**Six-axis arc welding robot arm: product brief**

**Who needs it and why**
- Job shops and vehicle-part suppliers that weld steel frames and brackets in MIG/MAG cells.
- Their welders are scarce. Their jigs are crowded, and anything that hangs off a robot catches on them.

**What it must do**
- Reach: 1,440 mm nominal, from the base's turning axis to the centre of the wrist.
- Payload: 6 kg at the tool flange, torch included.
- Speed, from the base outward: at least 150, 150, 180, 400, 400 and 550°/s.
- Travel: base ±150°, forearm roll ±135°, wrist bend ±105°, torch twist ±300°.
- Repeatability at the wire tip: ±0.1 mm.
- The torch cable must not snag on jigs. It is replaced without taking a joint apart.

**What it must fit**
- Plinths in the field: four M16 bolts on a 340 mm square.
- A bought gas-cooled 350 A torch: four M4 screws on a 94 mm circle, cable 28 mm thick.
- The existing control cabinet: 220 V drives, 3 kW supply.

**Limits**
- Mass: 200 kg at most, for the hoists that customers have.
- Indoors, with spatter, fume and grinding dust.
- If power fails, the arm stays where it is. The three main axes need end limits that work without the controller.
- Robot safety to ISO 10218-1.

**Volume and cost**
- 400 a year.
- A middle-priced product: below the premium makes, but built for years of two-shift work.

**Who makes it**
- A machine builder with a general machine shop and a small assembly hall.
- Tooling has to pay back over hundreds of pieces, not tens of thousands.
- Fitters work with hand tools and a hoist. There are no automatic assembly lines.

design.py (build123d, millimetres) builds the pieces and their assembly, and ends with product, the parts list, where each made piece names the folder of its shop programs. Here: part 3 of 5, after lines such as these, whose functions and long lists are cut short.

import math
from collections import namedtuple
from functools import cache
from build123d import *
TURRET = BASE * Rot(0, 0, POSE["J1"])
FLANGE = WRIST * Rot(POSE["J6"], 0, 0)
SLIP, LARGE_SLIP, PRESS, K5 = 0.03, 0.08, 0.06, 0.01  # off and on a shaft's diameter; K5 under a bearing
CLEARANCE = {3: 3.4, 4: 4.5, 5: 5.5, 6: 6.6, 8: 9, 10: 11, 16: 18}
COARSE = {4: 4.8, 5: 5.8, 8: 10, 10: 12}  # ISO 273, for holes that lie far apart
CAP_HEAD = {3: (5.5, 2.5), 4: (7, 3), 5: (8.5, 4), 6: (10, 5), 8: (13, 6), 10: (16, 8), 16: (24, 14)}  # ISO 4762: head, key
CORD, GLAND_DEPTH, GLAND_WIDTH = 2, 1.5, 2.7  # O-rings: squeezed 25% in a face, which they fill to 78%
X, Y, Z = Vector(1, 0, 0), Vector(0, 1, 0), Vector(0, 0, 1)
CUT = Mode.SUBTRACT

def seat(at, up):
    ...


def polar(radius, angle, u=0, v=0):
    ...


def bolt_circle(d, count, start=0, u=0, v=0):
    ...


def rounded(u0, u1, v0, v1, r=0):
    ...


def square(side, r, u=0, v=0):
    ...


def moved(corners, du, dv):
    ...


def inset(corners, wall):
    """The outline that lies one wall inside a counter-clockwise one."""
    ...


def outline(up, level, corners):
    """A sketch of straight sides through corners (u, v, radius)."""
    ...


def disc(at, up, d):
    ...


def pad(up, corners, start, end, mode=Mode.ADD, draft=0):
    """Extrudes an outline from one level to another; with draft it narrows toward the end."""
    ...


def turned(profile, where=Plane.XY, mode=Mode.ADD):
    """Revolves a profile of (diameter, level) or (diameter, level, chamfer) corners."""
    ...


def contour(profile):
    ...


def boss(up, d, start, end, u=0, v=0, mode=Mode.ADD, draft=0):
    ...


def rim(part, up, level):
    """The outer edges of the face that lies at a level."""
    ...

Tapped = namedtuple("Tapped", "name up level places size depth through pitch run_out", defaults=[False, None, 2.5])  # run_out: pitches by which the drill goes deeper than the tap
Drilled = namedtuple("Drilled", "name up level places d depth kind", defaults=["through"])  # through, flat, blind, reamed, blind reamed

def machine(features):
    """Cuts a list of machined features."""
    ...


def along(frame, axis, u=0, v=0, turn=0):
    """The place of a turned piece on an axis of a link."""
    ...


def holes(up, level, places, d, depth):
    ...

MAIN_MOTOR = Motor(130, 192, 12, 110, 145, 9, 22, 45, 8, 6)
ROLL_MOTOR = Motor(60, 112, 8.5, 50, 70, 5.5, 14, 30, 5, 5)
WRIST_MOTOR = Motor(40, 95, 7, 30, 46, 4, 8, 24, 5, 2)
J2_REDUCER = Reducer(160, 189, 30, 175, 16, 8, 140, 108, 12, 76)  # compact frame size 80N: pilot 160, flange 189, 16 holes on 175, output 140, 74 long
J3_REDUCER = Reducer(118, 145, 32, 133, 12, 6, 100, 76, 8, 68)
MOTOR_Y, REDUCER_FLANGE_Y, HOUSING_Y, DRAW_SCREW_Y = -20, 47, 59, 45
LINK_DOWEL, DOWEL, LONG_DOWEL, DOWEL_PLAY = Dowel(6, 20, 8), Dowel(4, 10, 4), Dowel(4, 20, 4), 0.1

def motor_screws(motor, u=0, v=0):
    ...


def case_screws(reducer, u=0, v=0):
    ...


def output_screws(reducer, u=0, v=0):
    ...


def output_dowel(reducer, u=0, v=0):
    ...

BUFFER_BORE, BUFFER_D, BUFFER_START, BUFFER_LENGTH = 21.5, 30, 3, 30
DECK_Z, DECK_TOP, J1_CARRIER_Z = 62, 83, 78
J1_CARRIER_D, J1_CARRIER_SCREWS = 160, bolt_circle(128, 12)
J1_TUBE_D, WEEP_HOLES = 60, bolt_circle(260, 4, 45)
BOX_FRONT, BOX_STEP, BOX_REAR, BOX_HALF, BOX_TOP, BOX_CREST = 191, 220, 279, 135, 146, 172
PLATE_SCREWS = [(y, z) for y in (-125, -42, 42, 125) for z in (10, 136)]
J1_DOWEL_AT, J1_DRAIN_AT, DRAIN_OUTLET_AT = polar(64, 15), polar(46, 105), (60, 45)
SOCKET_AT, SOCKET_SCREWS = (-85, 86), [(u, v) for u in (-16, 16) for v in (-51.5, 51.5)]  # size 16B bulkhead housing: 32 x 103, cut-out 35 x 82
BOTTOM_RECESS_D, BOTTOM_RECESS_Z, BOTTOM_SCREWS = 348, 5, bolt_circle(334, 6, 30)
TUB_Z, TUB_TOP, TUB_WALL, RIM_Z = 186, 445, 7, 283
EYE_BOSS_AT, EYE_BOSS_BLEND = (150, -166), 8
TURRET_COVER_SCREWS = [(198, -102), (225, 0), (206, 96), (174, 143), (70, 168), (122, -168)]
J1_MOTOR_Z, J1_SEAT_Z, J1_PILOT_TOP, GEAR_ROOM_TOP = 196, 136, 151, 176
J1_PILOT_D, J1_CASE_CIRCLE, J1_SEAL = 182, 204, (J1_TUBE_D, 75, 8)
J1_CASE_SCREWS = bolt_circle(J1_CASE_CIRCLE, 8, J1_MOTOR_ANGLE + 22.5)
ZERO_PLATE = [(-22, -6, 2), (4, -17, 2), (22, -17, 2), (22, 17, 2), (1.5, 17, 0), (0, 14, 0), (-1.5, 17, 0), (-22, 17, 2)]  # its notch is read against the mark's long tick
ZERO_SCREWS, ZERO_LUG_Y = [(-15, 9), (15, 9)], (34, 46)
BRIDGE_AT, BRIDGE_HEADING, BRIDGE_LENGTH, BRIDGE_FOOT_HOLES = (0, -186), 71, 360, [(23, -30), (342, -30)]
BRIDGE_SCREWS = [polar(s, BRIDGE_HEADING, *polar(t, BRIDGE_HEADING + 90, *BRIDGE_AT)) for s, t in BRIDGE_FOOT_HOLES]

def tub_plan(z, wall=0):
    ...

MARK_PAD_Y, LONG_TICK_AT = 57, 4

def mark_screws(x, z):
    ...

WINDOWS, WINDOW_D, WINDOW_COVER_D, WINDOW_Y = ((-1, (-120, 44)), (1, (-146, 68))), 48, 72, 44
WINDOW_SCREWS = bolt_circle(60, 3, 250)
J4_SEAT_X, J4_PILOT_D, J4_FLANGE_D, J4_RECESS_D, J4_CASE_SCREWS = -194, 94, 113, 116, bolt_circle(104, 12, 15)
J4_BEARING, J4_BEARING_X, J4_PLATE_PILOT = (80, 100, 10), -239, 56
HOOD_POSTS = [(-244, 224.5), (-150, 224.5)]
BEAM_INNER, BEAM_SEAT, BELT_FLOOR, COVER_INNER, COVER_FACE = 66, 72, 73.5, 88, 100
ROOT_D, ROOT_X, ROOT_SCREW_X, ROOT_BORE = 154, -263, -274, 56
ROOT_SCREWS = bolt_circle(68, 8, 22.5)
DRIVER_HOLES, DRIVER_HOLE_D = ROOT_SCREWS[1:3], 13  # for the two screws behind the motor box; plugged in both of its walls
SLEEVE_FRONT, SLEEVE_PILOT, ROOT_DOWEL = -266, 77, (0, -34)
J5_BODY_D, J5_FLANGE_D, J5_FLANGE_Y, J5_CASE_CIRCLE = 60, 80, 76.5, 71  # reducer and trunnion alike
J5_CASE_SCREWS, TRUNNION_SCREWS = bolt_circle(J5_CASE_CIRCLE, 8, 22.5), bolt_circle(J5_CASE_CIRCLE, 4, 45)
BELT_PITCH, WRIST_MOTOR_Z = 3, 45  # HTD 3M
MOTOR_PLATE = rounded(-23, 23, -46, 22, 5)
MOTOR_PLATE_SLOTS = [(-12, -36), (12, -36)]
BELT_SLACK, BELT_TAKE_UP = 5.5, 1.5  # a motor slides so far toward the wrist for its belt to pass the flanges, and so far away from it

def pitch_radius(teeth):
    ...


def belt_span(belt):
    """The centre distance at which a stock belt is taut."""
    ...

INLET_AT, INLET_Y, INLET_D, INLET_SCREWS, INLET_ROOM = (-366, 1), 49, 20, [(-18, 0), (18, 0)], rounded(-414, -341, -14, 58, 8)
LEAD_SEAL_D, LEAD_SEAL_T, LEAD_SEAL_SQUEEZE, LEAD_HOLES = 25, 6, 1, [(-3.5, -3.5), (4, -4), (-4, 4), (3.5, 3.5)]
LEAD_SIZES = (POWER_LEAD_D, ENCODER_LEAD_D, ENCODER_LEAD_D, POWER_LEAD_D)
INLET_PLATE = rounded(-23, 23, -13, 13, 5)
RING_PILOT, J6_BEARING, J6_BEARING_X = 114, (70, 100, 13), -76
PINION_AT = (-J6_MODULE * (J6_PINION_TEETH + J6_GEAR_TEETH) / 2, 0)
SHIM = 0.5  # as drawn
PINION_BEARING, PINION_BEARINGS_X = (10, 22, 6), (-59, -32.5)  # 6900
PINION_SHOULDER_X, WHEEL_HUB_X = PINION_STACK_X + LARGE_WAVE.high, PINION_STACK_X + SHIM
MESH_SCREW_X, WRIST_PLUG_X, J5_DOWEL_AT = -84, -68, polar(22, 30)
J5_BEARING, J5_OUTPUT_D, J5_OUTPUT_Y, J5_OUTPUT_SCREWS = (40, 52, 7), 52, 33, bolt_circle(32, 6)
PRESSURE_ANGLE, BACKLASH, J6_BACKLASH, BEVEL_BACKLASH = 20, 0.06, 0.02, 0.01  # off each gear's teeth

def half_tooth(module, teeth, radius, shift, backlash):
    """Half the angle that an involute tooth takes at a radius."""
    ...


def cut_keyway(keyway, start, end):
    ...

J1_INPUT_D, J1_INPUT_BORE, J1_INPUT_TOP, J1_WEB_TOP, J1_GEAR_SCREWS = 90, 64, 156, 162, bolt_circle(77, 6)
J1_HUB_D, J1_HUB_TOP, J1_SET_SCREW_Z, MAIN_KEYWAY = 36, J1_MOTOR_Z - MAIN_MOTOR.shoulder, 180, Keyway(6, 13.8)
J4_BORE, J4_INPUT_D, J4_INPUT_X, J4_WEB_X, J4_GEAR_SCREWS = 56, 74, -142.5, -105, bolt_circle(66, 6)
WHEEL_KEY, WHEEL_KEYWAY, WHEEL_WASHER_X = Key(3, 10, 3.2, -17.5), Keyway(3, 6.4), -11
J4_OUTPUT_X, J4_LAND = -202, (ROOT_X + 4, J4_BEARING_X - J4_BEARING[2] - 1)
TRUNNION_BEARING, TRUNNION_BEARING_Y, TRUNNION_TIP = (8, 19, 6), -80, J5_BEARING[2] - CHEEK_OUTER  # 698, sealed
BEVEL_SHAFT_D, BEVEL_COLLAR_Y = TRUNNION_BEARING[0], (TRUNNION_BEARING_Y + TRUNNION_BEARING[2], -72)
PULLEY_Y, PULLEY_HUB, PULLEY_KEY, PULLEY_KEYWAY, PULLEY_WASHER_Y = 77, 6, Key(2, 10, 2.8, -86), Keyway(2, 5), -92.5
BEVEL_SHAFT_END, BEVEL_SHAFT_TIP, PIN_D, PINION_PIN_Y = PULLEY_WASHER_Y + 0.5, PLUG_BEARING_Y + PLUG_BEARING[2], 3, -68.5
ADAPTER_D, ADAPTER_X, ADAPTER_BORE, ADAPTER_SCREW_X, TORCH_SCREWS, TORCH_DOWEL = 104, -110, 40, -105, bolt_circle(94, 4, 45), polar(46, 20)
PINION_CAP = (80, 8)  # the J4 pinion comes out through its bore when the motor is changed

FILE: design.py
# ---------------------------------------------------------------- sheet metal
PLATE_T, CONNECTOR_T = 3, 4
CONNECTOR_PLATE_CUTS = [Tapped("socket screws", Z, CONNECTOR_T, moved(SOCKET_SCREWS, *SOCKET_AT), 4, CONNECTOR_T, True)]


def make_connector_plate():
    with BuildPart() as plate:
        pad(Z, rounded(-BOX_HALF, BOX_HALF, 2, BOX_TOP, 4), 0, CONNECTOR_T)
        pad(Z, moved(rounded(-17.5, 17.5, -41, 41, 2), *SOCKET_AT), 0, CONNECTOR_T, CUT)
        holes(Z, CONNECTOR_T, PLATE_SCREWS, CLEARANCE[5], CONNECTOR_T)
        holes(Z, CONNECTOR_T, [DRAIN_OUTLET_AT], 10.5, CONNECTOR_T)
        machine(CONNECTOR_PLATE_CUTS)
    return plate.part


BOTTOM_T = 2


def make_bottom_cover():
    with BuildPart() as cover:
        boss(Z, BOTTOM_RECESS_D - 2, 0, BOTTOM_T)
        holes(Z, BOTTOM_T, BOTTOM_SCREWS, COARSE[4], BOTTOM_T)
        holes(Z, BOTTOM_T, WEEP_HOLES, 8, BOTTOM_T)
    return cover.part


COVER_TOP = RIM_Z + PLATE_T
BATTERY_AT, BATTERY_BOX, BATTERY_T, BATTERY_FOOT, BATTERY_FOOT_LENGTH = (108, -124), (43, 104, 33), 1.5, 13, 52
BATTERY_SCREWS = [(side * (BATTERY_BOX[0] / 2 + 8), 0) for side in (-1, 1)]
BOARD_SIZE, BOARD_T, BOARD_AT, BOARD_POST = (36, 80), 1.6, (BATTERY_AT[0], -117), 6
BOARD_SCREWS = [(u, v) for u in (-14, 14) for v in (-36, 36)]
HOLDER_PEGS, BOARD_PLUG = [(0, 23.25), (-12, -23.25)], (11, -22)  # of the AA cell holder; the encoders' socket
BATTERY_LEAD_AT, BATTERY_LEAD_D = (BATTERY_AT[0] - 8, -167), 8
TURRET_COVER_CUTS = [
    Tapped("battery cover screws", Z, PLATE_T, moved(BATTERY_SCREWS, *BATTERY_AT), 3, PLATE_T, True),
    Tapped("board posts", Z, PLATE_T, moved(BOARD_SCREWS, *BOARD_AT), 3, PLATE_T, True),
    Tapped("spare holes", Z, PLATE_T, [(95, 70), (133, 70)], 4, PLATE_T, True),
]


def make_turret_cover():
    with BuildPart() as cover:
        pad(Z, tub_plan(RIM_Z), 0, PLATE_T)
        pad(Z, [(25, -200, 0), (300, -200, 0), (300, 200, 0), (56, 200, 0), (56, -158, 5), (25, -158, 5)], 0, PLATE_T, Mode.INTERSECT)
        boss(Z, 21, 0, PLATE_T, *BRIDGE_SCREWS[0])
        holes(Z, PLATE_T, [(34, 20)], 140, PLATE_T)
        holes(Z, PLATE_T, [EYE_BOSS_AT], 32, PLATE_T)
        holes(Z, PLATE_T, [BATTERY_LEAD_AT], BATTERY_LEAD_D, PLATE_T)
        holes(Z, PLATE_T, TURRET_COVER_SCREWS, COARSE[5], PLATE_T)
        holes(Z, PLATE_T, BRIDGE_SCREWS, COARSE[10], PLATE_T)
        machine(TURRET_COVER_CUTS)
    return cover.part


def strip(up, line, t, start, end, radius=None):
    """Extrudes the section of a bent strip: line is its left face, and a bend's inner radius is t if none is given."""
    tips = [Vector(*p) for p in line]
    ways = [(b - a).normalized() for a, b in zip(tips, tips[1:])]
    left, right = [], []
    for tip, a, b in zip(tips, ways[:1] + ways, ways + ways[-1:]):
        bend = a.cross(b).Z
        across = tip - Z.cross(a + b) * (t / (1 + a.dot(b)))
        left.append((tip.X, tip.Y, (radius or t) + t * (1 - bend) / 2 if bend else 0))
        right.append((across.X, across.Y, (radius or t) + t * (1 + bend) / 2 if bend else 0))
    pad(up, left + right[::-1], start, end)


def make_battery_cover():
    (width, length, height), t = BATTERY_BOX, BATTERY_T
    w, l, foot = width / 2, length / 2, width / 2 + BATTERY_FOOT
    with BuildPart() as cover:
        strip(Y, [(-foot, t), (-w, t), (-w, height), (w, height), (w, t), (foot, t)], t, 2 * t - l, l - 2 * t)
        for side in (-1, 1):
            pad(Y, rounded(-foot - 1, foot + 1, -1, 2 * t + 0.5), side * BATTERY_FOOT_LENGTH / 2, side * l, CUT)
        strip(X, [(-l, 2 * t), (-l, height), (l, height), (l, 2 * t)], t, 2 * t + 0.5 - w, w - 2 * t - 0.5)
        holes(Z, t, BATTERY_SCREWS, CLEARANCE[3], t)
    return cover.part


def make_battery_board():
    with BuildPart() as board:
        Box(*BOARD_SIZE, BOARD_T, align=(Align.CENTER, Align.CENTER, Align.MIN))
        holes(Z, BOARD_T, BOARD_SCREWS, 3.2, BOARD_T)
        holes(Z, BOARD_T, HOLDER_PEGS, 2.65, BOARD_T)
    return board.part


# The robot is lifted on a three-leg sling, never by these two eyes alone: J1 at 0, J2 at -30 and J3 at 30 degrees, with the wire feeder taken off.
# Two legs of 1755 carry 680 N each from the eyes; the third, of 970, carries 490 N from a DIN 580 M8 eye bolt in the near feeder boss, 25 degrees off its axis.
# The hook is 1.7 m over the centre of mass, which hangs inside the three points
BRIDGE = TURRET * Pos(*BRIDGE_AT, COVER_TOP) * Rot(0, 0, BRIDGE_HEADING)
BRIDGE_T, BRIDGE_FOOT, BRIDGE_FOOT_WIDTH, BRIDGE_BEND, BRIDGE_KNEE = 8, 45, 34, 12, 22
BRIDGE_FEET = ((0, BRIDGE_FOOT_WIDTH), (290, BRIDGE_LENGTH))
BRIDGE_UPRIGHT = [(0, BRIDGE_KNEE, 0), (BRIDGE_FOOT_WIDTH, BRIDGE_KNEE, 0), (BRIDGE_FOOT_WIDTH, 108, 20), (235, 108, 20), (235, BRIDGE_KNEE, 8),
                  (BRIDGE_LENGTH, BRIDGE_KNEE, 0), (BRIDGE_LENGTH, 132, 10), (120, 165, 60), (0, 165, 14)]
BRIDGE_EYE, EYE_D, LUG_SCREWS = (24, 138), 24, [(308, 59), (346, 59)]
BRIDGE_CUTS = [Drilled("foot holes", Z, BRIDGE_T, BRIDGE_FOOT_HOLES, CLEARANCE[10], BRIDGE_T), Tapped("lifting lug screws", -Y, -BRIDGE_T, LUG_SCREWS, 10, BRIDGE_T, True)]


def make_transport_bracket():
    with BuildPart() as bracket:
        pad(Y, BRIDGE_UPRIGHT, -BRIDGE_T, 0)
        for start, end in BRIDGE_FEET:
            strip(X, [(-BRIDGE_FOOT, BRIDGE_T), (-BRIDGE_T, BRIDGE_T), (-BRIDGE_T, BRIDGE_KNEE)], BRIDGE_T, start, end, BRIDGE_BEND)
        holes(-Y, -BRIDGE_T, [BRIDGE_EYE], EYE_D, BRIDGE_T)
        machine(BRIDGE_CUTS)
    return bracket.part


LIFTING_LUG = [(294, 44, 6), (372, 44, 10), (398, 110, 20), (398, 192, 22), (350, 192, 22), (350, 118, 10), (294, 112, 10)]
LUG_EYES, BLOCK_AT = [(374, 168), (335, 92)], (374, 131)
LUG_CUTS = [Tapped("pad stud", Z, BRIDGE_T, [BLOCK_AT], 6, BRIDGE_T, True)]


def make_lifting_lug():
    with BuildPart() as lug:
        pad(Z, LIFTING_LUG, 0, BRIDGE_T)
        holes(Z, BRIDGE_T, LUG_EYES, EYE_D, BRIDGE_T)
        holes(Z, BRIDGE_T, LUG_SCREWS, CLEARANCE[10], BRIDGE_T)
        machine(LUG_CUTS)
    return lug.part


MARK_T, TICK = 2, (0.2, 0.3)  # an engraved tick's width and depth
MARK_TICKS = [((-4.5, 0), (3, 0)), ((LONG_TICK_AT, -12), (LONG_TICK_AT, 12))]

def make_zero_plate():
    with BuildPart() as plate:
        pad(Z, ZERO_PLATE, 0, MARK_T)
        holes(Z, MARK_T, [(0, 0)], 14, MARK_T)
        holes(Z, MARK_T, ZERO_SCREWS, COARSE[4], MARK_T)
    return plate.part


def make_zero_mark():
    with BuildPart() as mark:
        pad(Z, rounded(-5.5, 5.5, -13, 13, 1), 0, MARK_T)
        holes(Z, MARK_T, mark_screws(0, 0), CLEARANCE[4], MARK_T)
        for (u0, v0), (u1, v1) in MARK_TICKS:
            pad(Z, rounded(u0 - TICK[0] / 2, u1 + TICK[0] / 2, v0 - TICK[0] / 2, v1 + TICK[0] / 2), MARK_T - TICK[1], MARK_T, CUT)
    return mark.part


HOOD_T, HOOD_Y, HOOD_POST = 1, -129, 65
HOOD, HOOD_DEPTH, HOOD_NOTCH = (-255, -139, 150, 231), 64, (-176, 26)  # the notch lets the motor's leads in


def make_j4_motor_cover():
    front, rear, low, high = HOOD
    t = HOOD_T
    with BuildPart() as hood:
        strip(X, [(low, -HOOD_DEPTH), (low, 0), (high, 0), (high, -HOOD_DEPTH)], t, front + 2 * t, rear)
        strip(Y, [(front, -HOOD_DEPTH), (front, 0), (front + 10, 0)], t, low + 2 * t + 0.5, high - 2 * t - 0.5)
        pad(Y, rounded(HOOD_NOTCH[0], rear + 1, -HOOD_DEPTH - 1, -HOOD_NOTCH[1]), low - 1, low + 2 * t, CUT)
        holes(Z, 0, HOOD_POSTS, CLEARANCE[4], t)
    return hood.part


WINDOW_T = 2


def make_window_cover():
    with BuildPart() as cover:
        boss(Z, WINDOW_COVER_D, 0, WINDOW_T)
        holes(Z, WINDOW_T, WINDOW_SCREWS, CLEARANCE[4], WINDOW_T)
    return cover.part


def make_wrist_motor_plate():
    with BuildPart() as plate:
        pad(Z, MOTOR_PLATE, 0, PLATE_T)
        holes(Z, PLATE_T, [(0, 0)], WRIST_MOTOR.spigot + 0.2, PLATE_T)
        holes(Z, PLATE_T, motor_screws(WRIST_MOTOR), CLEARANCE[4], PLATE_T)
        with BuildSketch():
            with Locations(*moved(MOTOR_PLATE_SLOTS, (BELT_SLACK - BELT_TAKE_UP) / 2, 0)):
                SlotCenterToCenter(BELT_SLACK + BELT_TAKE_UP, CLEARANCE[4])
        extrude(amount=PLATE_T, mode=CUT)
    return plate.part


def make_pinion_washer():
    with BuildPart() as washer:
        boss(Z, 24, 0, PLATE_T)
        holes(Z, PLATE_T, [(0, 0)], CLEARANCE[5], PLATE_T)
    return washer.part


def make_lead_seal_plate():
    with BuildPart() as plate:
        pad(Z, INLET_PLATE, 0, PLATE_T)
        holes(Z, PLATE_T, [(0, 0)], INLET_D, PLATE_T)
        holes(Z, PLATE_T, INLET_SCREWS, CLEARANCE[4], PLATE_T)
    return plate.part


LEAD_SEAL_HOLES = [(d - 0.2, at) for d, at in zip(LEAD_SIZES, LEAD_HOLES)]


def make_lead_seal():
    """The leads are drawn through it before their contacts go into the plugs"""
    with BuildPart() as seal:
        boss(Z, LEAD_SEAL_D, 0, LEAD_SEAL_T)
        for d, at in LEAD_SEAL_HOLES:
            holes(Z, LEAD_SEAL_T, [at], d, LEAD_SEAL_T)
    return seal.part


CUFF_D, BUSH_T, BUSH_SQUEEZE, CUFF_SQUEEZE = 32, 8, 0.5, 2
LEAD_RADIUS, LEAD_ANGLES, BUSH_TURN, WINDOW_RADIUS, WINDOW_HALF = 20, (-24, -7, 7, 24), -20, 23.5, 75
BUSH_WINDOW = [(*polar(10, -WINDOW_HALF), 0), *[(*polar(WINDOW_RADIUS / math.cos(math.radians(off)), angle), r) for angle, off, r in (
    (-WINDOW_HALF, 15, 3), (-40, 20, WINDOW_RADIUS - 1), (0, 20, WINDOW_RADIUS - 1), (40, 20, WINDOW_RADIUS - 1), (WINDOW_HALF, 15, 3))], (*polar(10, WINDOW_HALF), 0)]


def make_cable_bush():
    """Centres the torch cable. The wrist motors' leads swing freely in its window, whose rubber rim keeps them off the metal"""
    with BuildPart() as bush:
        boss(Z, ROOT_BORE + BUSH_SQUEEZE, 0, BUSH_T)
        boss(Z, CUFF_D - CUFF_SQUEEZE, 0, BUSH_T, mode=CUT)
        pad(Z, BUSH_WINDOW, 0, BUSH_T, CUT)
    return bush.part


# ---------------------------------------------------------------- bought: servo motors, flange face at z = 0, shaft down
MOTOR_BANDS = {"stator": (0.1, 0.56), "brake": (0.62, 0.78), "encoder": (0.86, 0.96)}  # shares of the length
FINS, FIN_DEPTH, FRONT_LENGTH, SHIELD_LENGTH, CAP_LENGTH = 60, 5, 38, 32, 30
SIGNAL_SOCKETS, POWER_SOCKET = ((48, 15), (68, 48)), (98, 57)  # distance from the axis; from the rear, from the flange
SIGNAL_THREAD, POWER_THREAD = (15, 1, 7), (28, 1.5, 10)  # diameter, pitch, length
DRAW_THREAD = {130: 6, 60: 5}  # in the shaft's end, by frame
PLAY = 0.1  # between the parts of a bought unit


def band(motor, name):
    return [round(share * motor.length) for share in MOTOR_BANDS[name]]


def motor_bores(motor):
    """Diameters of journal, rotor, stator, brake and encoder."""
    return motor.shaft + 2 * round(motor.shaft / 7), *[round(share * motor.frame) for share in (0.48, 0.84, 0.78, 0.56)]


def hollow_motor(motor):
    journal, _, stator, brake, encoder = motor_bores(motor)
    way = journal + PLAY
    rooms = [corner for name, d in zip(MOTOR_BANDS, (stator, brake, encoder)) for low, high in [band(motor, name)] for corner in ((way, low), (d, low), (d, high), (way, high))]
    turned([(0, -motor.shoulder), (way, -motor.shoulder), *rooms[:-1], (0, rooms[-1][1])], mode=CUT)


def sockets(motor):
    return [(x, motor.length - back) for x, back in SIGNAL_SOCKETS]


def make_large_motor_case(motor):
    shield, cap, r = motor.length - CAP_LENGTH - SHIELD_LENGTH, motor.length - CAP_LENGTH, motor.frame / 2 - 1
    fins = [(*polar(radius, (k + share) * 360 / FINS), 0) for k in range(FINS) for radius, share in ((r, -0.25), (r, 0.25), (r - FIN_DEPTH, 0.33), (r - FIN_DEPTH, 0.67))]
    half = motor.frame / 2
    with BuildPart() as case:
        pad(Z, square(motor.frame, 14), 0, FRONT_LENGTH)
        corner = pad(Z, rounded(42, 80, 42, 80, 9), motor.flange, FRONT_LENGTH, Mode.PRIVATE)
        slots = [pad(Z, rounded(half - 3, half + 1, v - 1.5, v + 1.5), motor.flange + 2, FRONT_LENGTH, Mode.PRIVATE) for v in (-32, -25, 25, 32)]
        with PolarLocations(0, 4):
            add([corner, *slots], mode=CUT)
        turned([(0, 0), (motor.spigot - SLIP, 0), (motor.spigot - SLIP, -5, 0.5), (0, -5)])
        turned([(0, FRONT_LENGTH), (116, FRONT_LENGTH), (116, shield), (119, shield), (117, cap, 3), (88, cap), (85, motor.length, 3), (0, motor.length)])
        add([boss(Z, 15, cap - 1, cap + 8, u, v, Mode.PRIVATE) for u, v in bolt_circle(96, 4, 70)])
        holes(Z, cap + 8, bolt_circle(98, 4, 70), 6, 3)
        for (x, z), width in zip(sockets(motor), (24, 28)):
            pad(X, square(width, 3, 0, z), 30, x)
            boss(X, SIGNAL_THREAD[0], x, x + SIGNAL_THREAD[2], 0, z)
        x, z = POWER_SOCKET
        pad(X, square(42, 4, 0, z + 3), 50, x - 14)
        turned([(0, x - 14), (32, x - 14), (32, x), (POWER_THREAD[0], x), (POWER_THREAD[0], x + POWER_THREAD[2]), (0, x + POWER_THREAD[2])], seat(Z * z, X))
        holes(Z, motor.flange, motor_screws(motor), motor.hole, motor.flange)
        hollow_motor(motor)
        extrude(Face(outline(Z, FRONT_LENGTH, fins).outer_wire(), [disc(Z * FRONT_LENGTH, Z, 114).outer_wire()]), amount=shield - FRONT_LENGTH, dir=Z)
    return case.part


PLUG_LENGTH, PLUG_TONGUE = 12, [(-6, -2.5, 0), (6, -2.5, 0), (6, 0.5, 0), (5, 1.5, 0), (-6, 1.5, 0)]  # one corner is cut off as its key


def lead_socket(motor):
    """The mouth of the socket, looking out along z: under the 60 mm motor, behind the 40 mm one."""
    return Pos(0, motor.frame / 2 + 4, motor.length - 24) * Rot(0, 180, 0) if motor is ROLL_MOTOR else Pos(0, 0, motor.length + 6)


def make_motor_plug():
    with BuildPart() as plug:
        pad(Z, rounded(-8, 8, -3.5, 3.5, 1), 0, PLUG_LENGTH)
        pad(Z, PLUG_TONGUE, -5, 0)
        pad(Y, [(7, 11, 0), (7, 9, 0), (8.1, 9, 0), (8.1, -2, 0), (7.5, -2, 0), (8.1, -4, 0), (9.1, -4, 0), (9.1, 11, 0)], -2, 2)  # latch
    return plug.part


def make_small_motor_case(motor):
    half, cut, mouth = motor.frame / 2, motor.frame / 3, lead_socket(motor)
    body = [(*polar(math.hypot(half, half - cut), turn + side * math.degrees(math.atan2(half - cut, half))), 1) for turn in range(0, 360, 90) for side in (-1, 1)]
    with BuildPart() as case:
        pad(Z, square(motor.frame, 4), 0, motor.flange)
        pad(Z, body, motor.flange, motor.length)
        pad(Z, moved(rounded(-8, 8, -5, 4, 1), 0, mouth.position.Y), mouth.position.Z, motor.length - 2)
        add([mouth * pad(Z, inset(PLUG_TONGUE, -PLAY / 2), -5.5, 0, Mode.PRIVATE), mouth * pad(Z, rounded(7.3, 9, -2.2, 2.2), -4.5, -2, Mode.PRIVATE)], mode=CUT)
        turned([(0, 0), (motor.spigot - SLIP, 0), (motor.spigot - SLIP, -2.5, 0.3), (0, -2.5)])
        holes(Z, motor.flange, motor_screws(motor), motor.hole, motor.flange)
        hollow_motor(motor)
    return case.part


def make_rotor(motor):
    journal, rotor = motor_bores(motor)[:2]
    low, high = band(motor, "stator")
    end = band(motor, "encoder")[1] - 1
    with BuildPart() as shaft:
        turned([(0, -motor.shaft_length), (motor.shaft, -motor.shaft_length, 0.5), (motor.shaft, -motor.shoulder), (journal, -motor.shoulder), (journal, low + 0.1),
                (rotor, low + 0.1), (rotor, high - 0.1), (journal, high - 0.1), (journal, end), (0, end)])
        half = (motor.key - SLIP) / 2
        pad(X, rounded(-half, half, 2 - motor.shaft_length, -motor.shoulder - 2, half), 0, motor.shaft / 2 + 0.4 * motor.key)
        if motor.frame in DRAW_THREAD:
            holes(-Z, -motor.shaft_length, [(0, 0)], DRAW_THREAD[motor.frame], 18)
    return shaft.part


def make_motor_ring(motor, name):
    """Stator, brake or encoder."""
    journal, rotor, *outer = motor_bores(motor)
    with BuildPart() as ring:
        boss(Z, dict(zip(MOTOR_BANDS, outer))[name], *band(motor, name))
        boss(Z, (rotor if name == "stator" else journal) + 1, *band(motor, name), mode=CUT)
    return ring.part


SIGNAL_ELBOW, SIGNAL_TAIL, POWER_ELBOW, POWER_TAIL = 20, 30, 48, 42


def angle_plug(thread, barrel, d, elbow, tail):
    """A right-angle plug: it screws on along z, and its lead leaves toward +x."""
    with BuildSketch(Plane.XY.offset(elbow - 0.6 * d)) as neck:
        Circle(d / 2)
    revolve(neck.sketch, Axis((0.6 * d, 0, elbow - 0.6 * d), Y), 90)
    turned([(0, thread[2] + 1), (thread[0], thread[2] + 1), (thread[0], 0), *barrel, (0, barrel[-1][1])])
    turned([(0, 0.6 * d - 1), *tail, (0, tail[-1][1])], seat(Z * elbow, X))


def make_signal_plug():
    with BuildPart() as plug:
        angle_plug(SIGNAL_THREAD, [(20, 0, 0.5), (20, 11, 1)], 16, SIGNAL_ELBOW, [(17, 8.6), (17, 14), (20, 14, 1), (20, 24), (10, SIGNAL_TAIL)])
    return plug.part


def make_power_plug():
    with BuildPart() as plug:
        angle_plug(POWER_THREAD, [(38, 0, 1), (38, 14, 1), (31, 14), (31, 18), (35, 18), (35, 21), (31, 21), (31, 25), (35, 25), (35, 28), (28, 28), (28, 33.5)], 25, POWER_ELBOW,
                   [(26, 14), (26, 21), (33, 23), (33, POWER_TAIL - 5), (35, POWER_TAIL - 5), (35, POWER_TAIL, 1)])
    return plug.part


# ---------------------------------------------------------------- bought: reducers
# J2 has the case, output diameter, length and ratings of frame size 80N. J4 has the outside diameter, bore, length and ratings of the large-bore unit FBS-32-50-2UH.
# The other pilots and hole patterns are assumed, and are to be set from the suppliers' drawings before the castings are machined.
J1_FLANGE_Z, J1_ORING_Z, ORING_Y = 118, 143, 20
CARRIER_GLAND_D, OUTPUT_GLAND_D = 106, 54  # inside of the O-ring grooves in the faces that are screwed on


def oring_groove(d, level):
    low, high = level - GLAND_WIDTH / 2, level + GLAND_WIDTH / 2
    return [(d, low), (d - 1.6 * CORD, low), (d - 1.6 * CORD, high), (d, high)]


def cut_gland(d, face, floor):
    turned([(d, face), (d + 2 * GLAND_WIDTH, face), (d + 2 * GLAND_WIDTH, floor), (d, floor)], mode=CUT)


def dowel_hole(up, level, at, dowel):
    holes(up, level, [at], dowel.d + DOWEL_PLAY, dowel.out + 1)


def make_j1_reducer_case():
    pilot, inside = J1_PILOT_D - LARGE_SLIP, J1_CARRIER_D + PLAY
    with BuildPart() as case:
        turned([(inside, 90), (J1_PILOT_D, 90, 1), (J1_PILOT_D, J1_FLANGE_Z), (222, J1_FLANGE_Z, 1), (222, J1_SEAT_Z), (pilot, J1_SEAT_Z), *oring_groove(pilot, J1_ORING_Z), (pilot, 148, 1),
                (inside, 148), (inside, 130), (inside + 10, 130), (inside + 10, 108), (inside, 108)])
        holes(Z, J1_SEAT_Z, J1_CASE_SCREWS, COARSE[10], J1_SEAT_Z - J1_FLANGE_Z)
    return case.part


def make_j1_reducer_carrier():
    d, bore = J1_CARRIER_D - LARGE_SLIP, J1_INPUT_D + PLAY
    with BuildPart() as carrier:
        turned([(66, J1_CARRIER_Z), (d, J1_CARRIER_Z, 0.5), (d, 108 + PLAY), (d + 10, 108 + PLAY), (d + 10, 130 - PLAY), (d, 130 - PLAY), (d, 147), (bore, 147),
                (bore, 132), (bore + 16, 132), (bore + 16, 106), (bore, 106), (bore, 90 - PLAY), (66, 90 - PLAY)])
        holes(-Z, J1_CARRIER_Z, J1_CARRIER_SCREWS, 10, 18)
        dowel_hole(-Z, J1_CARRIER_Z, J1_DOWEL_AT, LINK_DOWEL)
        holes(-Z, J1_CARRIER_Z, [J1_DRAIN_AT], 9, 30)  # the grease leaves beside a crank
        cut_gland(CARRIER_GLAND_D, J1_CARRIER_Z, J1_CARRIER_Z + GLAND_DEPTH)
    return carrier.part


def make_j1_reducer_input():
    d = J1_INPUT_D - SLIP
    with BuildPart() as shaft:
        turned([(J1_INPUT_BORE, 90), (d, 90), (d, 106 + PLAY), (d + 16, 106 + PLAY), (d + 16, 132 - PLAY), (d, 132 - PLAY), (d, J1_INPUT_TOP, 0.5), (J1_INPUT_BORE, J1_INPUT_TOP)])
        holes(Z, J1_INPUT_TOP, J1_GEAR_SCREWS, 5, 13)
    return shaft.part


INPUT_GEAR_D = 40


def make_reducer_case(reducer):
    pilot, inside, front = reducer.pilot - LARGE_SLIP, reducer.output + PLAY, reducer.pilot - 4
    with BuildPart() as case:
        turned([(inside, 2), (pilot, 2, 1), *oring_groove(pilot, ORING_Y), (pilot, reducer.seat), (reducer.flange, reducer.seat), (reducer.flange, REDUCER_FLANGE_Y, 1), (front, REDUCER_FLANGE_Y),
                (front, 60, 1), (inside, 60), (inside, 44), (inside + 8, 44), (inside + 8, 24), (inside, 24)])
        holes(Z, REDUCER_FLANGE_Y, case_screws(reducer), CLEARANCE[reducer.size], REDUCER_FLANGE_Y - reducer.seat)
    return case.part


def make_reducer_output(reducer):
    d, bore, (x, z) = reducer.output - LARGE_SLIP, INPUT_GEAR_D + PLAY, output_dowel(reducer)
    with BuildPart() as carrier:
        turned([(bore, 4), (d, 4), (d, 24 + PLAY), (d + 8, 24 + PLAY), (d + 8, 44 - PLAY), (d, 44 - PLAY), (d, reducer.face, 0.5), (bore, reducer.face), (bore, 42), (bore + 8, 42), (bore + 8, 30), (bore, 30)])
        holes(Z, reducer.face, output_screws(reducer), 10, 17)
        dowel_hole(Z, reducer.face, (x, -z), LINK_DOWEL)
        cut_gland(OUTPUT_GLAND_D, reducer.face, reducer.face - GLAND_DEPTH)
    return carrier.part


def make_reducer_input():
    start, d, end = MOTOR_Y + MAIN_MOTOR.shoulder, INPUT_GEAR_D, MOTOR_Y + MAIN_MOTOR.shaft_length + 1
    with BuildPart() as gear:
        turned([(MAIN_MOTOR.shaft + SLIP, start, 0.5), (d, start, 0.5), (d, 30 + PLAY), (d + 8, 30 + PLAY), (d + 8, 42 - PLAY), (d, 42 - PLAY), (d, DRAW_SCREW_Y),
                (CLEARANCE[6], DRAW_SCREW_Y), (CLEARANCE[6], end), (MAIN_MOTOR.shaft + SLIP, end)])
        cut_keyway(MAIN_KEYWAY, start, end)
    return gear.part


J4_FLANGE_X, J4_OUTPUT_D, J4_NOSE_X, J4_UNIT_BORE = -148, 88, -198, 55.1
J4_SPLINE_X, J4_RACE_X, J4_RACE_D = (-176, -156), (-192, -180), (80, 96)


def make_j4_reducer_case():
    pilot, (hub, race), spline = J4_PILOT_D - SLIP, [d + PLAY for d in J4_RACE_D], J4_OUTPUT_D + PLAY
    with BuildPart() as case:
        turned([(hub, J4_NOSE_X), (pilot, J4_NOSE_X, 1), (pilot, J4_SEAT_X), (J4_FLANGE_D, J4_SEAT_X), (J4_FLANGE_D, J4_FLANGE_X, 0.5), (J4_INPUT_D + PLAY, J4_FLANGE_X),
                (J4_INPUT_D + PLAY, J4_SPLINE_X[1]), (spline, J4_SPLINE_X[1]), (spline, J4_SPLINE_X[0]), (hub, J4_SPLINE_X[0]),
                (hub, J4_RACE_X[1]), (race, J4_RACE_X[1]), (race, J4_RACE_X[0]), (hub, J4_RACE_X[0])])
        holes(Z, J4_FLANGE_X, J4_CASE_SCREWS, CLEARANCE[4], J4_FLANGE_X - J4_SEAT_X)
    return case.part


def make_j4_reducer_output():
    d, (hub, race), (front, rear) = J4_OUTPUT_D, J4_RACE_D, J4_SPLINE_X
    with BuildPart() as cup:
        turned([(J4_UNIT_BORE, J4_OUTPUT_X), (J4_BEARING[0], J4_OUTPUT_X), (J4_BEARING[0], J4_OUTPUT_X - 3, 0.5), (d, J4_OUTPUT_X - 3), (d, J4_NOSE_X - 1), (hub, J4_NOSE_X - 1),
                (hub, J4_RACE_X[0] + PLAY), (race, J4_RACE_X[0] + PLAY), (race, J4_RACE_X[1] - PLAY), (hub, J4_RACE_X[1] - PLAY),
                (hub, front + PLAY), (d, front + PLAY), (d, rear - 1), (d - 2, rear - 1), (d - 2, front + 4), (J4_UNIT_BORE, front + 4)])
        holes(-Z, J4_OUTPUT_X, ROOT_SCREWS, 5, 11)
        dowel_hole(-Z, J4_OUTPUT_X, ROOT_DOWEL, DOWEL)
    return cup.part


def make_j4_reducer_input():
    d, wave, (front, rear) = J4_INPUT_D - SLIP, J4_OUTPUT_D - 2 - PLAY, J4_SPLINE_X
    with BuildPart() as generator:
        turned([(J4_UNIT_BORE, front + 4 + PLAY), (64, front + 4 + PLAY), (64, front + 8), (wave, front + 8), (wave, rear - PLAY), (d, rear - PLAY), (d, J4_INPUT_X, 0.3), (J4_UNIT_BORE, J4_INPUT_X)])
        holes(Z, J4_INPUT_X, J4_GEAR_SCREWS, 4, 13)
    return generator.part


def make_j5_reducer_case():
    body, inside = J5_BODY_D - SLIP, J5_OUTPUT_D + PLAY
    with BuildPart() as case:
        turned([(inside, 38), (body, 38, 1), (body, BEAM_SEAT), (J5_FLANGE_D, BEAM_SEAT), (J5_FLANGE_D, J5_FLANGE_Y, 0.5), (12 + PLAY, J5_FLANGE_Y), (12 + PLAY, 67),
                (inside, 67), (inside, 48), (inside + 4, 48), (inside + 4, 41), (inside, 41)])
        holes(Z, J5_FLANGE_Y, J5_CASE_SCREWS, CLEARANCE[4], J5_FLANGE_Y - BEAM_SEAT)
    return case.part


def make_j5_reducer_output():
    d = J5_OUTPUT_D - SLIP
    with BuildPart() as cup:
        turned([(0, J5_OUTPUT_Y), (d, J5_OUTPUT_Y, 0.5), (d, 41 + PLAY), (d + 4, 41 + PLAY), (d + 4, 48 - PLAY), (d, 48 - PLAY), (d, 66), (d - 2, 66), (d - 2, 45), (0, 45)])
        holes(-Z, J5_OUTPUT_Y, J5_OUTPUT_SCREWS, 5, 9)
        dowel_hole(-Z, J5_OUTPUT_Y, (J5_DOWEL_AT[0], -J5_DOWEL_AT[1]), DOWEL)
    return cup.part


def make_j5_reducer_input():
    wave, end, half = J5_OUTPUT_D - 2 - 2 * PLAY, BEAM_SEAT + WRIST_MOTOR.shaft_length, (PULLEY_KEY.width - SLIP) / 2
    with BuildPart() as generator:
        turned([(0, 45 + PLAY), (12, 45 + PLAY), (12, 57), (wave, 57), (wave, 67 - PLAY), (12, 67 - PLAY), (12, PULLEY_Y), (PULLEY_BORE, PULLEY_Y), (PULLEY_BORE, end, 0.5), (0, end)])
        pad(X, rounded(-half, half, PULLEY_Y + 2, end - 2, half), 0, PULLEY_KEY.floor + PULLEY_KEY.width)
    return generator.part


# ---------------------------------------------------------------- bought: belts, pulleys and bevel gears
BELT_WIDTH, BELT_BACK, BELT_LAND = 9, 0.8, 0.38  # HTD 3M
BELT_TOOTH = [(1.05, 0), (0.75, 0.8), (0.3, 1.14)]  # along the belt, below the land
PULLEY_FLANGE, PULLEY_FACE, PULLEY_BORE = 1.2, 10.3, 8
END_WASHER = (4.3, 12, 1)  # ISO 7093 M4
BELT_Y = PULLEY_Y + PULLEY_HUB + PULLEY_FLANGE + PULLEY_FACE / 2


def make_pulley(teeth, key_angle=0, end_screw=False):
    """Keyed, and held along its shaft by a set screw on +y or by a sunk end screw."""
    r, start = pitch_radius(teeth) - BELT_LAND, PULLEY_HUB + PULLEY_FLANGE
    end = start + PULLEY_FACE
    rim_points = [(*polar(r - depth, (k + u / BELT_PITCH) * 360 / teeth), 0) for k in range(teeth) for u, depth in ((-1.2, 0), (-0.8, 1.28), (0.8, 1.28), (1.2, 0))]
    with BuildPart() as pulley:
        nose = -TRUNNION_BEARING_Y - PULLEY_Y  # it clamps the inner ring of the trunnion's bearing
        turned([(0, nose), (11.5, nose), (11.5, nose + 1), (14, nose + 1), (14, PULLEY_HUB), (0, PULLEY_HUB)]) if end_screw else boss(Z, 16, 0, PULLEY_HUB)
        for level in (PULLEY_HUB, end):
            boss(Z, round(2 * r + 3), level, level + PULLEY_FLANGE)
        pad(Z, rim_points, start, end)
        boss(Z, PULLEY_BORE + SLIP, 0, end + PULLEY_FLANGE, mode=CUT)
        keyway = pad(Z, rounded(0, PULLEY_KEYWAY.to, -PULLEY_KEYWAY.width / 2, PULLEY_KEYWAY.width / 2), 0, end + PULLEY_FLANGE, Mode.PRIVATE)
        add(keyway.rotate(Axis.Z, key_angle), mode=CUT)
        if end_screw:
            boss(Z, END_WASHER[1] + 1, -PULLEY_WASHER_Y - PULLEY_Y, end + PULLEY_FLANGE, mode=CUT)
        else:
            holes(Y, 8, [(0, PULLEY_HUB / 2)], 3, 6)
    return pulley.part


def belt_lean(belt):
    return math.asin((pitch_radius(belt.large) - pitch_radius(belt.small)) / belt_span(belt))


def belt_point(belt, s, h):
    """The point s along the loop, clockwise from the top of the large pulley, and h outside the pitch line."""
    r1, r2, span, a = pitch_radius(belt.large), pitch_radius(belt.small), belt_span(belt), belt_lean(belt)
    run, wrap = span * math.cos(a), r2 * (math.pi - 2 * a)
    if s < run:
        return (r1 + h) * math.sin(a) + s * math.cos(a), (r1 + h) * math.cos(a) - s * math.sin(a)
    if s < run + wrap:
        return polar(r2 + h, math.degrees(math.pi / 2 - a - (s - run) / r2), span)
    if s < 2 * run + wrap:
        u, v = belt_point(belt, 2 * run + wrap - s - 1e-9, h)
        return u, -v
    return polar(r1 + h, math.degrees(a - math.pi / 2 - (s - 2 * run - wrap) / r1))


def pulley_turns(belt):
    """How far the large and the small pulley are turned for their grooves to take the belt's teeth."""
    a = belt_lean(belt)
    top = 90 - math.degrees(a)
    return top, top + math.degrees(belt_span(belt) * math.cos(a) / pitch_radius(belt.small))


def make_belt(belt):
    tooth = [(-u, depth) for u, depth in BELT_TOOTH] + BELT_TOOTH[::-1]
    inside = [belt_point(belt, (k * BELT_PITCH + u) % (belt.teeth * BELT_PITCH), -BELT_LAND - depth) for k in range(belt.teeth) for u, depth in tooth]
    r1, r2, span, top = pitch_radius(belt.large) + BELT_BACK, pitch_radius(belt.small) + BELT_BACK, belt_span(belt), 90 - math.degrees(belt_lean(belt))
    with BuildPart() as loop:
        with BuildLine() as back:
            Line(polar(r1, top), polar(r2, top, span))
            ThreePointArc(polar(r2, top, span), (span + r2, 0), polar(r2, -top, span))
            Line(polar(r2, -top, span), polar(r1, -top))
            ThreePointArc(polar(r1, -top), (-r1, 0), polar(r1, top))
        extrude(Face(back.wire(), [Wire.make_polygon(inside)]), amount=BELT_WIDTH, dir=Z)
    return loop.part


BEVEL_MODULE, BEVEL_SMALL, BEVEL_LARGE, BEVEL_FACE, PINION_HUB_D = 1, 18, 36, 7, 14
Bevel = namedtuple("Bevel", "teeth mate bore hub")
BEVEL_PINION = Bevel(BEVEL_SMALL, BEVEL_LARGE, BEVEL_SHAFT_D, [(PINION_HUB_D, BEVEL_COLLAR_Y[1] - PINION_AT[0]), (PINION_HUB_D, -20)])
BEVEL_WHEEL = Bevel(BEVEL_LARGE, BEVEL_SMALL, PINION_BEARING[0], [(15, WHEEL_HUB_X), (18, WHEEL_HUB_X + 1.5), (18, -13)])


def make_bevel_gear(bevel):
    """Straight teeth; the apex of the pitch cone is the origin."""
    m, cone = BEVEL_MODULE, math.atan2(bevel.teeth, bevel.mate)
    pitch, normal = Vector(m * bevel.teeth / 2, 0, -m * bevel.mate / 2), Vector(math.cos(cone), 0, math.sin(cone))
    share, virtual = 1 - BEVEL_FACE / pitch.length, bevel.teeth / math.cos(cone)
    flank = [(h, (m * virtual / 2 + h) * math.radians(half_tooth(m, virtual, m * virtual / 2 + h, 0, BEVEL_BACKLASH))) for h in (-1.2 * m, -0.5 * m, 0, 0.5 * m, m)]
    heel = [pitch + normal * h + Y * (side * w) for side in (1, -1) for h, w in [(-1.7 * m, flank[0][1]), *flank][::side]]
    root, under = pitch - normal * (1.25 * m), pitch - normal * (3 * m)
    with BuildPart() as gear:
        turned([(bevel.bore + SLIP, bevel.hub[0][1]), *bevel.hub, *[(2 * p.X, p.Z) for p in (under * 1.01, root * 1.01, root * (share - 0.01))], (bevel.bore + SLIP, root.Z * (share - 0.01))])
        tooth = Solid.make_loft([Wire.make_polygon([p * k for p in heel]) for k in (1, share)], ruled=True)
        with PolarLocations(0, bevel.teeth):
            add(tooth)
        if bevel is BEVEL_PINION:
            holes(X, PINION_HUB_D / 2, [(0, PINION_PIN_Y - PINION_AT[0])], PIN_D, PINION_HUB_D + 1)
        else:
            boss(Z, END_WASHER[1] + 2, WHEEL_WASHER_X, 0, mode=CUT)
            cut_keyway(WHEEL_KEYWAY, WHEEL_HUB_X, WHEEL_WASHER_X)
    return gear.part


# ---------------------------------------------------------------- bought: bearings and seals, standing on z = 0
# Seals are drawn as they sit, without their oversize; sealed bearings without their seals
def make_small_ring(size, split, outer):
    bore, d, width = size
    with BuildPart() as ring:
        turned([(split + 0.4, 0), (d, 0, 0.3), (d, width, 0.3), (split + 0.4, width)] if outer else [(bore, 0), (split, 0), (split, width), (bore, width)])
    return ring.part


def make_race(size, outer, rollers=False):
    bore, d, width = size
    middle, ball = (bore + d) / 2, (d - bore) / 4
    low, high = (middle + 0.6 * ball, d) if outer else (bore, middle - 0.6 * ball)
    with BuildPart() as ring:
        with BuildSketch(Plane.XZ):
            add(Face(Wire.make_polygon([(u / 2, v) for u, v in contour([(low, 0, 0.3), (high, 0, 0.3), (high, width, 0.3), (low, width, 0.3)])])))
            with Locations((middle / 2, width / 2)):
                RegularPolygon(0.74 * ball, 4, mode=CUT) if rollers else Circle(0.52 * ball, mode=CUT)
        revolve(axis=Axis.Z)
    return ring.part


def make_rolling_set(size, count, rollers=False):
    bore, d, width = size
    middle, ball = (bore + d) / 2, (d - bore) / 4
    with BuildPart() as cage:
        turned([(middle - 0.2 * ball, width / 2 - 0.2 * ball), (middle + 0.2 * ball, width / 2 - 0.2 * ball), (middle + 0.2 * ball, width / 2 + 0.2 * ball), (middle - 0.2 * ball, width / 2 + 0.2 * ball)])
        places = [Rot(0, 0, 360 * (k + 0.5) / count) * Pos(middle / 2, 0, width / 2) for k in range(count)]
        add([at * Rot(0, 45 * (-1) ** k, 0) * Pos(0, 0, -0.48 * ball) * Solid.make_cylinder(0.48 * ball, 0.96 * ball) if rollers else at * Solid.make_sphere(ball / 2) for k, at in enumerate(places)])
    return cage.part


def make_lip_seal(size):
    """DIN 3760 type A; the open side is up."""
    shaft, d, width = size
    ring = [(0.93, 0), (1, 0.1), (1, 0.9), (0.93, 1), (0.76, 1), (0.72, 0.28)]
    lip = [(0.3, 0.28), (0.26, 0.45), (0.41, 0.62), (0.36, 0.88), (0.23, 0.95), (0, 0.72), (0.2, 0.28), (0.22, 0)]
    with BuildPart() as seal:
        turned([(shaft + a * (d - shaft), b * width) for a, b in ring] + [(shaft + 2 * a * min(width, (d - shaft) * 0.7), b * width) for a, b in lip])
    return seal.part


ORING_BORES = {"J1": J1_PILOT_D - 3, "J2": J2_REDUCER.pilot - 3, "J3": J3_REDUCER.pilot - 3, "J6": RING_PILOT + 1,
               "Carrier": CARRIER_GLAND_D + 1, "Output": OUTPUT_GLAND_D + 1, "Motor": MAIN_MOTOR.spigot + 1}


@cache
def make_oring(place):
    with BuildPart() as ring:
        Torus((ORING_BORES[place] + CORD) / 2, CORD / 2)
    return ring.part


def make_circlip():
    """DIN 472 22 x 1."""
    with BuildPart() as clip:
        with BuildSketch():
            Circle(11.5)
            with Locations((0, -0.4)):
                Circle(9.4, mode=CUT)
            with Locations((-4.4, -8.3), (4.4, -8.3)):
                Circle(2)
                Circle(1, mode=CUT)
            Rectangle(5, 12, align=(Align.CENTER, Align.MAX), mode=CUT)
        extrude(amount=1)
    return clip.part


SHIMS = {"Bevel wheel shim": (10, 13, SHIM), "Bevel pinion shim": (13, 19, SHIM)}


def make_wave_washer(size):
    """Three waves, pressed to the working height."""
    wave = (size.high - size.t) / 2
    rims = [Edge.make_spline([(*polar(d / 2, a), wave + wave * math.cos(math.radians(3 * a))) for a in range(0, 360, 10)], periodic=True) for d in (size.bore, size.d)]
    with BuildPart() as washer:
        extrude(Face.make_surface_from_curves(*rims), amount=size.t, dir=Z)
    return washer.part


@cache
def make_flat_ring(size, play=0):
    bore, d, t = size
    with BuildPart() as ring:
        turned([(bore + play, 0), (d - play, 0), (d - play, t), (bore + play, t)])
    return ring.part


def make_sealing_cap():
    """A steel cup in rubber; the open side is down."""
    d, width = PINION_CAP
    with BuildPart() as cap:
        turned([(d - 4, 0), (d, 0, 0.7), (d, width, 0.5), (0, width), (0, width - 2), (d - 4, width - 2)])
    return cap.part


# ---------------------------------------------------------------- bought: screws and fittings
BUTTON_HEAD = {3: (5.7, 1.65, 2), 4: (7.6, 2.2, 2.5), 5: (9.5, 2.75, 3)}  # ISO 7380: head, height, key
BUTTON_FLANGE = {5: (11.8, 1)}  # ISO 7380-2: diameter, thickness
SET_SCREW_KEY = {3: 1.5, 4: 2, 5: 2.5}  # ISO 4026


def hexagon(across_flats):
    return [(*polar(across_flats / math.sqrt(3), a), 0) for a in range(0, 360, 60)]


@cache
def make_screw(standard, size, length):
    shank = [(0, -length), (size, -length, min(0.12 * size, 0.6)), (size, 0)]
    with BuildPart() as screw:
        if standard == "ISO4762":
            head, key = CAP_HEAD[size]
            turned([*shank, (head, 0), (head, size, 0.09 * size), (0, size)])
            pad(Z, hexagon(key), 0.45 * size, size, CUT)
        elif standard.startswith("ISO7380"):
            head, height, key = BUTTON_HEAD[size]
            turned([*shank, (head, 0), (head, 0.15 * height), (0.9 * head, 0.4 * height), (0.45 * head, height), (0, height)])
            if standard == "ISO7380-2":
                boss(Z, BUTTON_FLANGE[size][0], 0, BUTTON_FLANGE[size][1])
            pad(Z, hexagon(key), 0.4 * height, height, CUT)
        else:
            turned([*shank, (0, 0)])
            pad(Z, hexagon(SET_SCREW_KEY[size]), -0.39 * length, 0, CUT)
    return screw.part


FLOOR_WASHER, SPRING_WASHER = 3, 3.5


def make_floor_washer():
    with BuildPart() as washer:
        turned([(17, 0), (30, 0), (30, FLOOR_WASHER), (17, FLOOR_WASHER)])
    return washer.part


def make_spring_washer():
    """DIN 127 B 16, pressed flat."""
    with BuildPart() as washer:
        turned([(16.2, 0), (27.4, 0), (27.4, SPRING_WASHER), (16.2, SPRING_WASHER)])
        pad(Z, rounded(0, 15, -0.5, 0.5), 0, SPRING_WASHER, CUT)
    return washer.part


def make_grommet():
    with BuildPart() as grommet:
        turned([(4, -2), (7, -2), (9.4, -0.4), (9.4, 0), (BATTERY_LEAD_D, 0), (BATTERY_LEAD_D, PLATE_T), (12, PLATE_T), (12, PLATE_T + 2, 0.8), (4, PLATE_T + 2)])
    return grommet.part


@cache
def make_dowel(dowel):
    with BuildPart() as pin:
        turned([(0, 0), (dowel.d, 0, dowel.d / 10), (dowel.d, dowel.length, dowel.d / 10), (0, dowel.length)])
    return pin.part

def make_key(key):
    with BuildPart() as bar:
        with BuildSketch():
            SlotOverall(key.length, key.width)
        extrude(amount=key.width)
        chamfer(bar.faces().sort_by(Axis.Z)[0].edges() + bar.faces().sort_by(Axis.Z)[-1].edges(), 0.2)
    return bar.part


def in_keyway(key):
    return Location(Plane(origin=(key.floor, 0, key.at), x_dir=Z, z_dir=X))


DRAIN_TUBE_D, ELBOW_MOUTH, OUTLET_LENGTH, OUTLET_THREAD, OUTLET_NUT = 8, Vector(23.5, 0, 15), 22, 14, 3


def make_drain_elbow():
    with BuildPart() as fitting:
        turned([(0, -7), (10, -7, 0.5), (10, 0), (12, 0), (12, 21, 2), (0, 21)])
        pad(Z, hexagon(13), 0, 5)
        boss(X, 14, 0, ELBOW_MOUTH.X, 0, ELBOW_MOUTH.Z)
        boss(Z, 6, -7, ELBOW_MOUTH.Z + 2, mode=CUT)
        boss(X, 5.6, 0, ELBOW_MOUTH.X, 0, ELBOW_MOUTH.Z, CUT)
    return fitting.part


def make_drain_outlet():
    with BuildPart() as fitting:
        turned([(0, -OUTLET_THREAD), (10, -OUTLET_THREAD, 0.5), (10, 0), (13, 0), (13, OUTLET_LENGTH, 0.5), (0, OUTLET_LENGTH)])
        pad(Z, hexagon(14), 0, 8)
        boss(Z, 6, -OUTLET_THREAD, OUTLET_LENGTH, mode=CUT)
    return fitting.part


def make_drain_nut(length, bore_depth):
    """The outlet's lock nut or, with a blind bore, its cap"""
    with BuildPart() as nut:
        pad(Z, hexagon(14), 0, length)
        boss(Z, 10, 0, bore_depth, mode=CUT)
    return nut.part


def make_grease_plug():
    """DIN 908 M10 x 1."""
    with BuildPart() as plug:
        turned([(0, -8), (10, -8, 0.5), (10, 0), (14, 0), (14, 3, 0.5), (0, 3)])
        pad(Z, hexagon(5), -2, 3, CUT)
    return plug.part


FlushPlug = namedtuple("FlushPlug", "size pitch length key")
FLUSH_PLUG, WRIST_PLUG = FlushPlug(10, 1, 8, 5), FlushPlug(16, 1.5, 10, 8)


def make_flush_plug(size):
    """DIN 906; its taper thread is drawn straight"""
    with BuildPart() as plug:
        turned([(0, -size.length), (size.size, -size.length, 0.5), (size.size, 0, 0.5), (0, 0)])
        pad(Z, hexagon(size.key), -size.length / 2, 0, CUT)
    return plug.part


def make_hole_plug():
    with BuildPart() as plug:
        turned([(0, -5), (DRIVER_HOLE_D + 0.4, -5, 1), (DRIVER_HOLE_D + 0.4, 0), (DRIVER_HOLE_D + 3, 0), (DRIVER_HOLE_D + 3, 1.5, 0.8), (0, 1.5)])
    return plug.part


def make_spring_pin(length):
    """ISO 8752, as it sits in its hole, along x."""
    with BuildPart() as pin:
        turned([(PIN_D - 1, -length / 2), (PIN_D, -length / 2, 0.3), (PIN_D, length / 2, 0.3), (PIN_D - 1, length / 2)], seat(Vector(), X))
        pad(X, rounded(-0.15, 0.15, 0, PIN_D), -length / 2, length / 2, CUT)
    return pin.part


TERMINAL_T, TERMINAL_END = 0.8, Vector(0, 18, 3)


def make_earth_terminal():
    with BuildPart() as terminal:
        pad(Z, [(-5, -5, 5), (5, -5, 5), (5, 5, 4), (2, 11, 0), (-2, 11, 0), (-5, 5, 4)], 0, TERMINAL_T)
        boss(Y, 5.6, 10, TERMINAL_END.Y, 0, TERMINAL_END.Z)
        holes(Z, TERMINAL_T, [(0, 0)], 5.3, TERMINAL_T)
    return terminal.part


POST_HEXAGON = {3: 5.5, 4: 7}


def make_post(size, length):
    """Hexagon spacer, with a stud below and a tapped hole above."""
    with BuildPart() as post:
        pad(Z, hexagon(POST_HEXAGON[size]), 0, length)
        turned([(0, -6), (size, -6, 0.3), (size, 0), (0, 0)])
        holes(Z, length, [(0, 0)], size, min(length - 1, 7))
    return post.part


def make_buffer():
    """It is stretched over its pin"""
    with BuildPart() as buffer:
        turned([(BUFFER_BORE, 0), (BUFFER_D, 0), (BUFFER_D, BUFFER_LENGTH, 1), (BUFFER_BORE, BUFFER_LENGTH)])
    return buffer.part


def make_lug_pad():
    with BuildPart() as block:
        pad(Z, rounded(-22, 22, -11, 11, 3), 0, 34)
        chamfer(rim(block.part, Z, 34), 2)
        turned([(0, -BRIDGE_T), (6, -BRIDGE_T, 0.5), (6, 0), (0, 0)])
    return block.part


SLEEVE_D, ELBOW_SLEEVE_D, LEAD_BUNDLE_D, CLIP_T = 28, 22, 14, 2


def clip_centre(d):
    return Vector(-d / 2 - 9, 0, d / 2 + 3)


def make_p_clip(d):
    with BuildPart() as clip:
        pad(Z, rounded(clip_centre(d).X, 7.5, -7.5, 7.5, 3), 0, CLIP_T)
        turned([(d, -8.5), (d + 5.6, -8.5, 0.5), (d + 5.6, 8.5, 0.5), (d, 8.5)], seat(clip_centre(d), Y))
        holes(Z, CLIP_T, [(0, 0)], 6.4, CLIP_T)
    return clip.part


# ---------------------------------------------------------------- bought: the size 16B connector, on its plate at z = 0
HOUSING = rounded(-21.5, 21.5, -46.5, 46.5, 5)
SOCKET_FLANGE, HOOD_START, HOOD_END, GLAND_END, GLANDS = 5, 26, 76, 98, [(0, 24), (0, -24)]
LEVER_PIVOT, LEVER_CATCH = (-12, 16), (0, 37)


def make_bulkhead_socket():
    with BuildPart() as socket:
        pad(Z, rounded(-21.5, 21.5, -56.5, 56.5, 4), 0, SOCKET_FLANGE)
        pad(Z, HOUSING, SOCKET_FLANGE, HOOD_START)
        pad(Z, rounded(-16.5, 16.5, -37, 37, 2), -14, HOOD_START + 12)
        boss(X, 7, -26, 26, *LEVER_PIVOT)
        holes(Z, SOCKET_FLANGE, SOCKET_SCREWS, CLEARANCE[4], SOCKET_FLANGE)
    return socket.part


def make_plug_hood():
    with BuildPart() as hood:
        pad(Z, HOUSING, HOOD_START, HOOD_END, draft=2)
        fillet(rim(hood.part, Z, HOOD_END), 3)
        boss(X, 8, -27, 27, *LEVER_CATCH)
        for u, v in GLANDS:
            pad(Z, moved(hexagon(30), u, v), HOOD_END - 1, HOOD_END + 6)
            turned([(0, HOOD_END + 6), (27, HOOD_END + 6), (27, HOOD_END + 9), (33, HOOD_END + 9, 1), (33, GLAND_END, 4), (0, GLAND_END)], seat(Vector(u, v), Z))
        pad(Z, rounded(-16.6, 16.6, -37.1, 37.1, 2), HOOD_START, HOOD_END - 8, CUT)
    return hood.part


def make_locking_lever():
    cheek = [(-22, 7, 5), (4, 7, 8), (30, 30, 10), (66, 26, 4), (66, 42, 4), (34, 50, 10), (-9, 46, 6)]
    with BuildPart() as lever:
        for side in (-1, 1):
            pad(X, cheek, side * 22, side * 24)
        boss(X, 9, -23, 23, 60.5, 34)
        holes(X, 25, [LEVER_PIVOT], 7, 50)
        holes(X, 25, [LEVER_CATCH], 8, 50)
    return lever.part


# ---------------------------------------------------------------- bought: the torch; levels are x in the wrist
TORCH_FLANGE_X, BODY_END, BOOT_END = ADAPTER_X - 4, -228, -302
NECK_D, NECK_STRAIGHT, NECK_RADIUS, NECK_ANGLE = 18, 70, 80, 35
RING_START, NOZZLE_START, NOZZLE_END, WIRE_END = 6, 27, 101, 114  # beyond the bend
TORCH = along(FLANGE, X)
NOZZLE = Pos(NECK_RADIUS, 0, BOOT_END - NECK_STRAIGHT) * Rot(0, -NECK_ANGLE, 0) * Pos(-NECK_RADIUS, 0, 0) * Rot(180, 0, 0)


def make_torch_body():
    with BuildPart() as body:
        turned([(37, ADAPTER_X + 3), (ADAPTER_BORE - SLIP, ADAPTER_X + 3, 0.3), (ADAPTER_BORE - SLIP, ADAPTER_X), (ADAPTER_D, ADAPTER_X), (ADAPTER_D, TORCH_FLANGE_X, 0.5), (84, TORCH_FLANGE_X),
                (84, -120), (86, -122), (86, -178, 2), (79, -178), (79, -204), (73, -204), (73, -206), (76, -206), (76, BODY_END, 2), (0, BODY_END), (0, -140), (37, -140)])
        holes(-Z, TORCH_FLANGE_X, TORCH_SCREWS, CLEARANCE[4], ADAPTER_X - TORCH_FLANGE_X)
        holes(-Z, TORCH_FLANGE_X, [TORCH_DOWEL], DOWEL.d + SLIP, ADAPTER_X - TORCH_FLANGE_X)
        flute = boss(Z, 10, -204, -178, 41, 0, Mode.PRIVATE)  # the way to a screw of the shock sensor's housing
        head = boss(Z, 5.5, -181, -178, 39.5, 0, Mode.PRIVATE)
        with PolarLocations(0, 6, 15):
            add(flute, mode=CUT)
            add(head)
    return body.part


def make_torch_boot():
    with BuildPart() as boot:
        turned([(0, BODY_END), (70, BODY_END), (70, -240), (64, -246), (61, -262, 3), (51, -262), (51, -272, 3), (41, -272), (39, BOOT_END, 4), (0, BOOT_END)])
    return boot.part


def make_torch_neck():
    bend = BOOT_END - NECK_STRAIGHT
    with BuildPart() as neck:
        boss(Z, NECK_D, bend, BOOT_END)
        revolve(disc(Z * bend, Z, NECK_D), Axis((NECK_RADIUS, 0, bend), -Y), NECK_ANGLE)
        extrude(NOZZLE * disc(Vector(), Z, NECK_D), amount=RING_START)
    return neck.part


def make_nozzle_seat():
    with BuildPart() as ring:
        turned([(0, RING_START), (21, RING_START, 1), (21, NOZZLE_START), (16, NOZZLE_START), (16, 50), (0, 50)])
    return ring.part
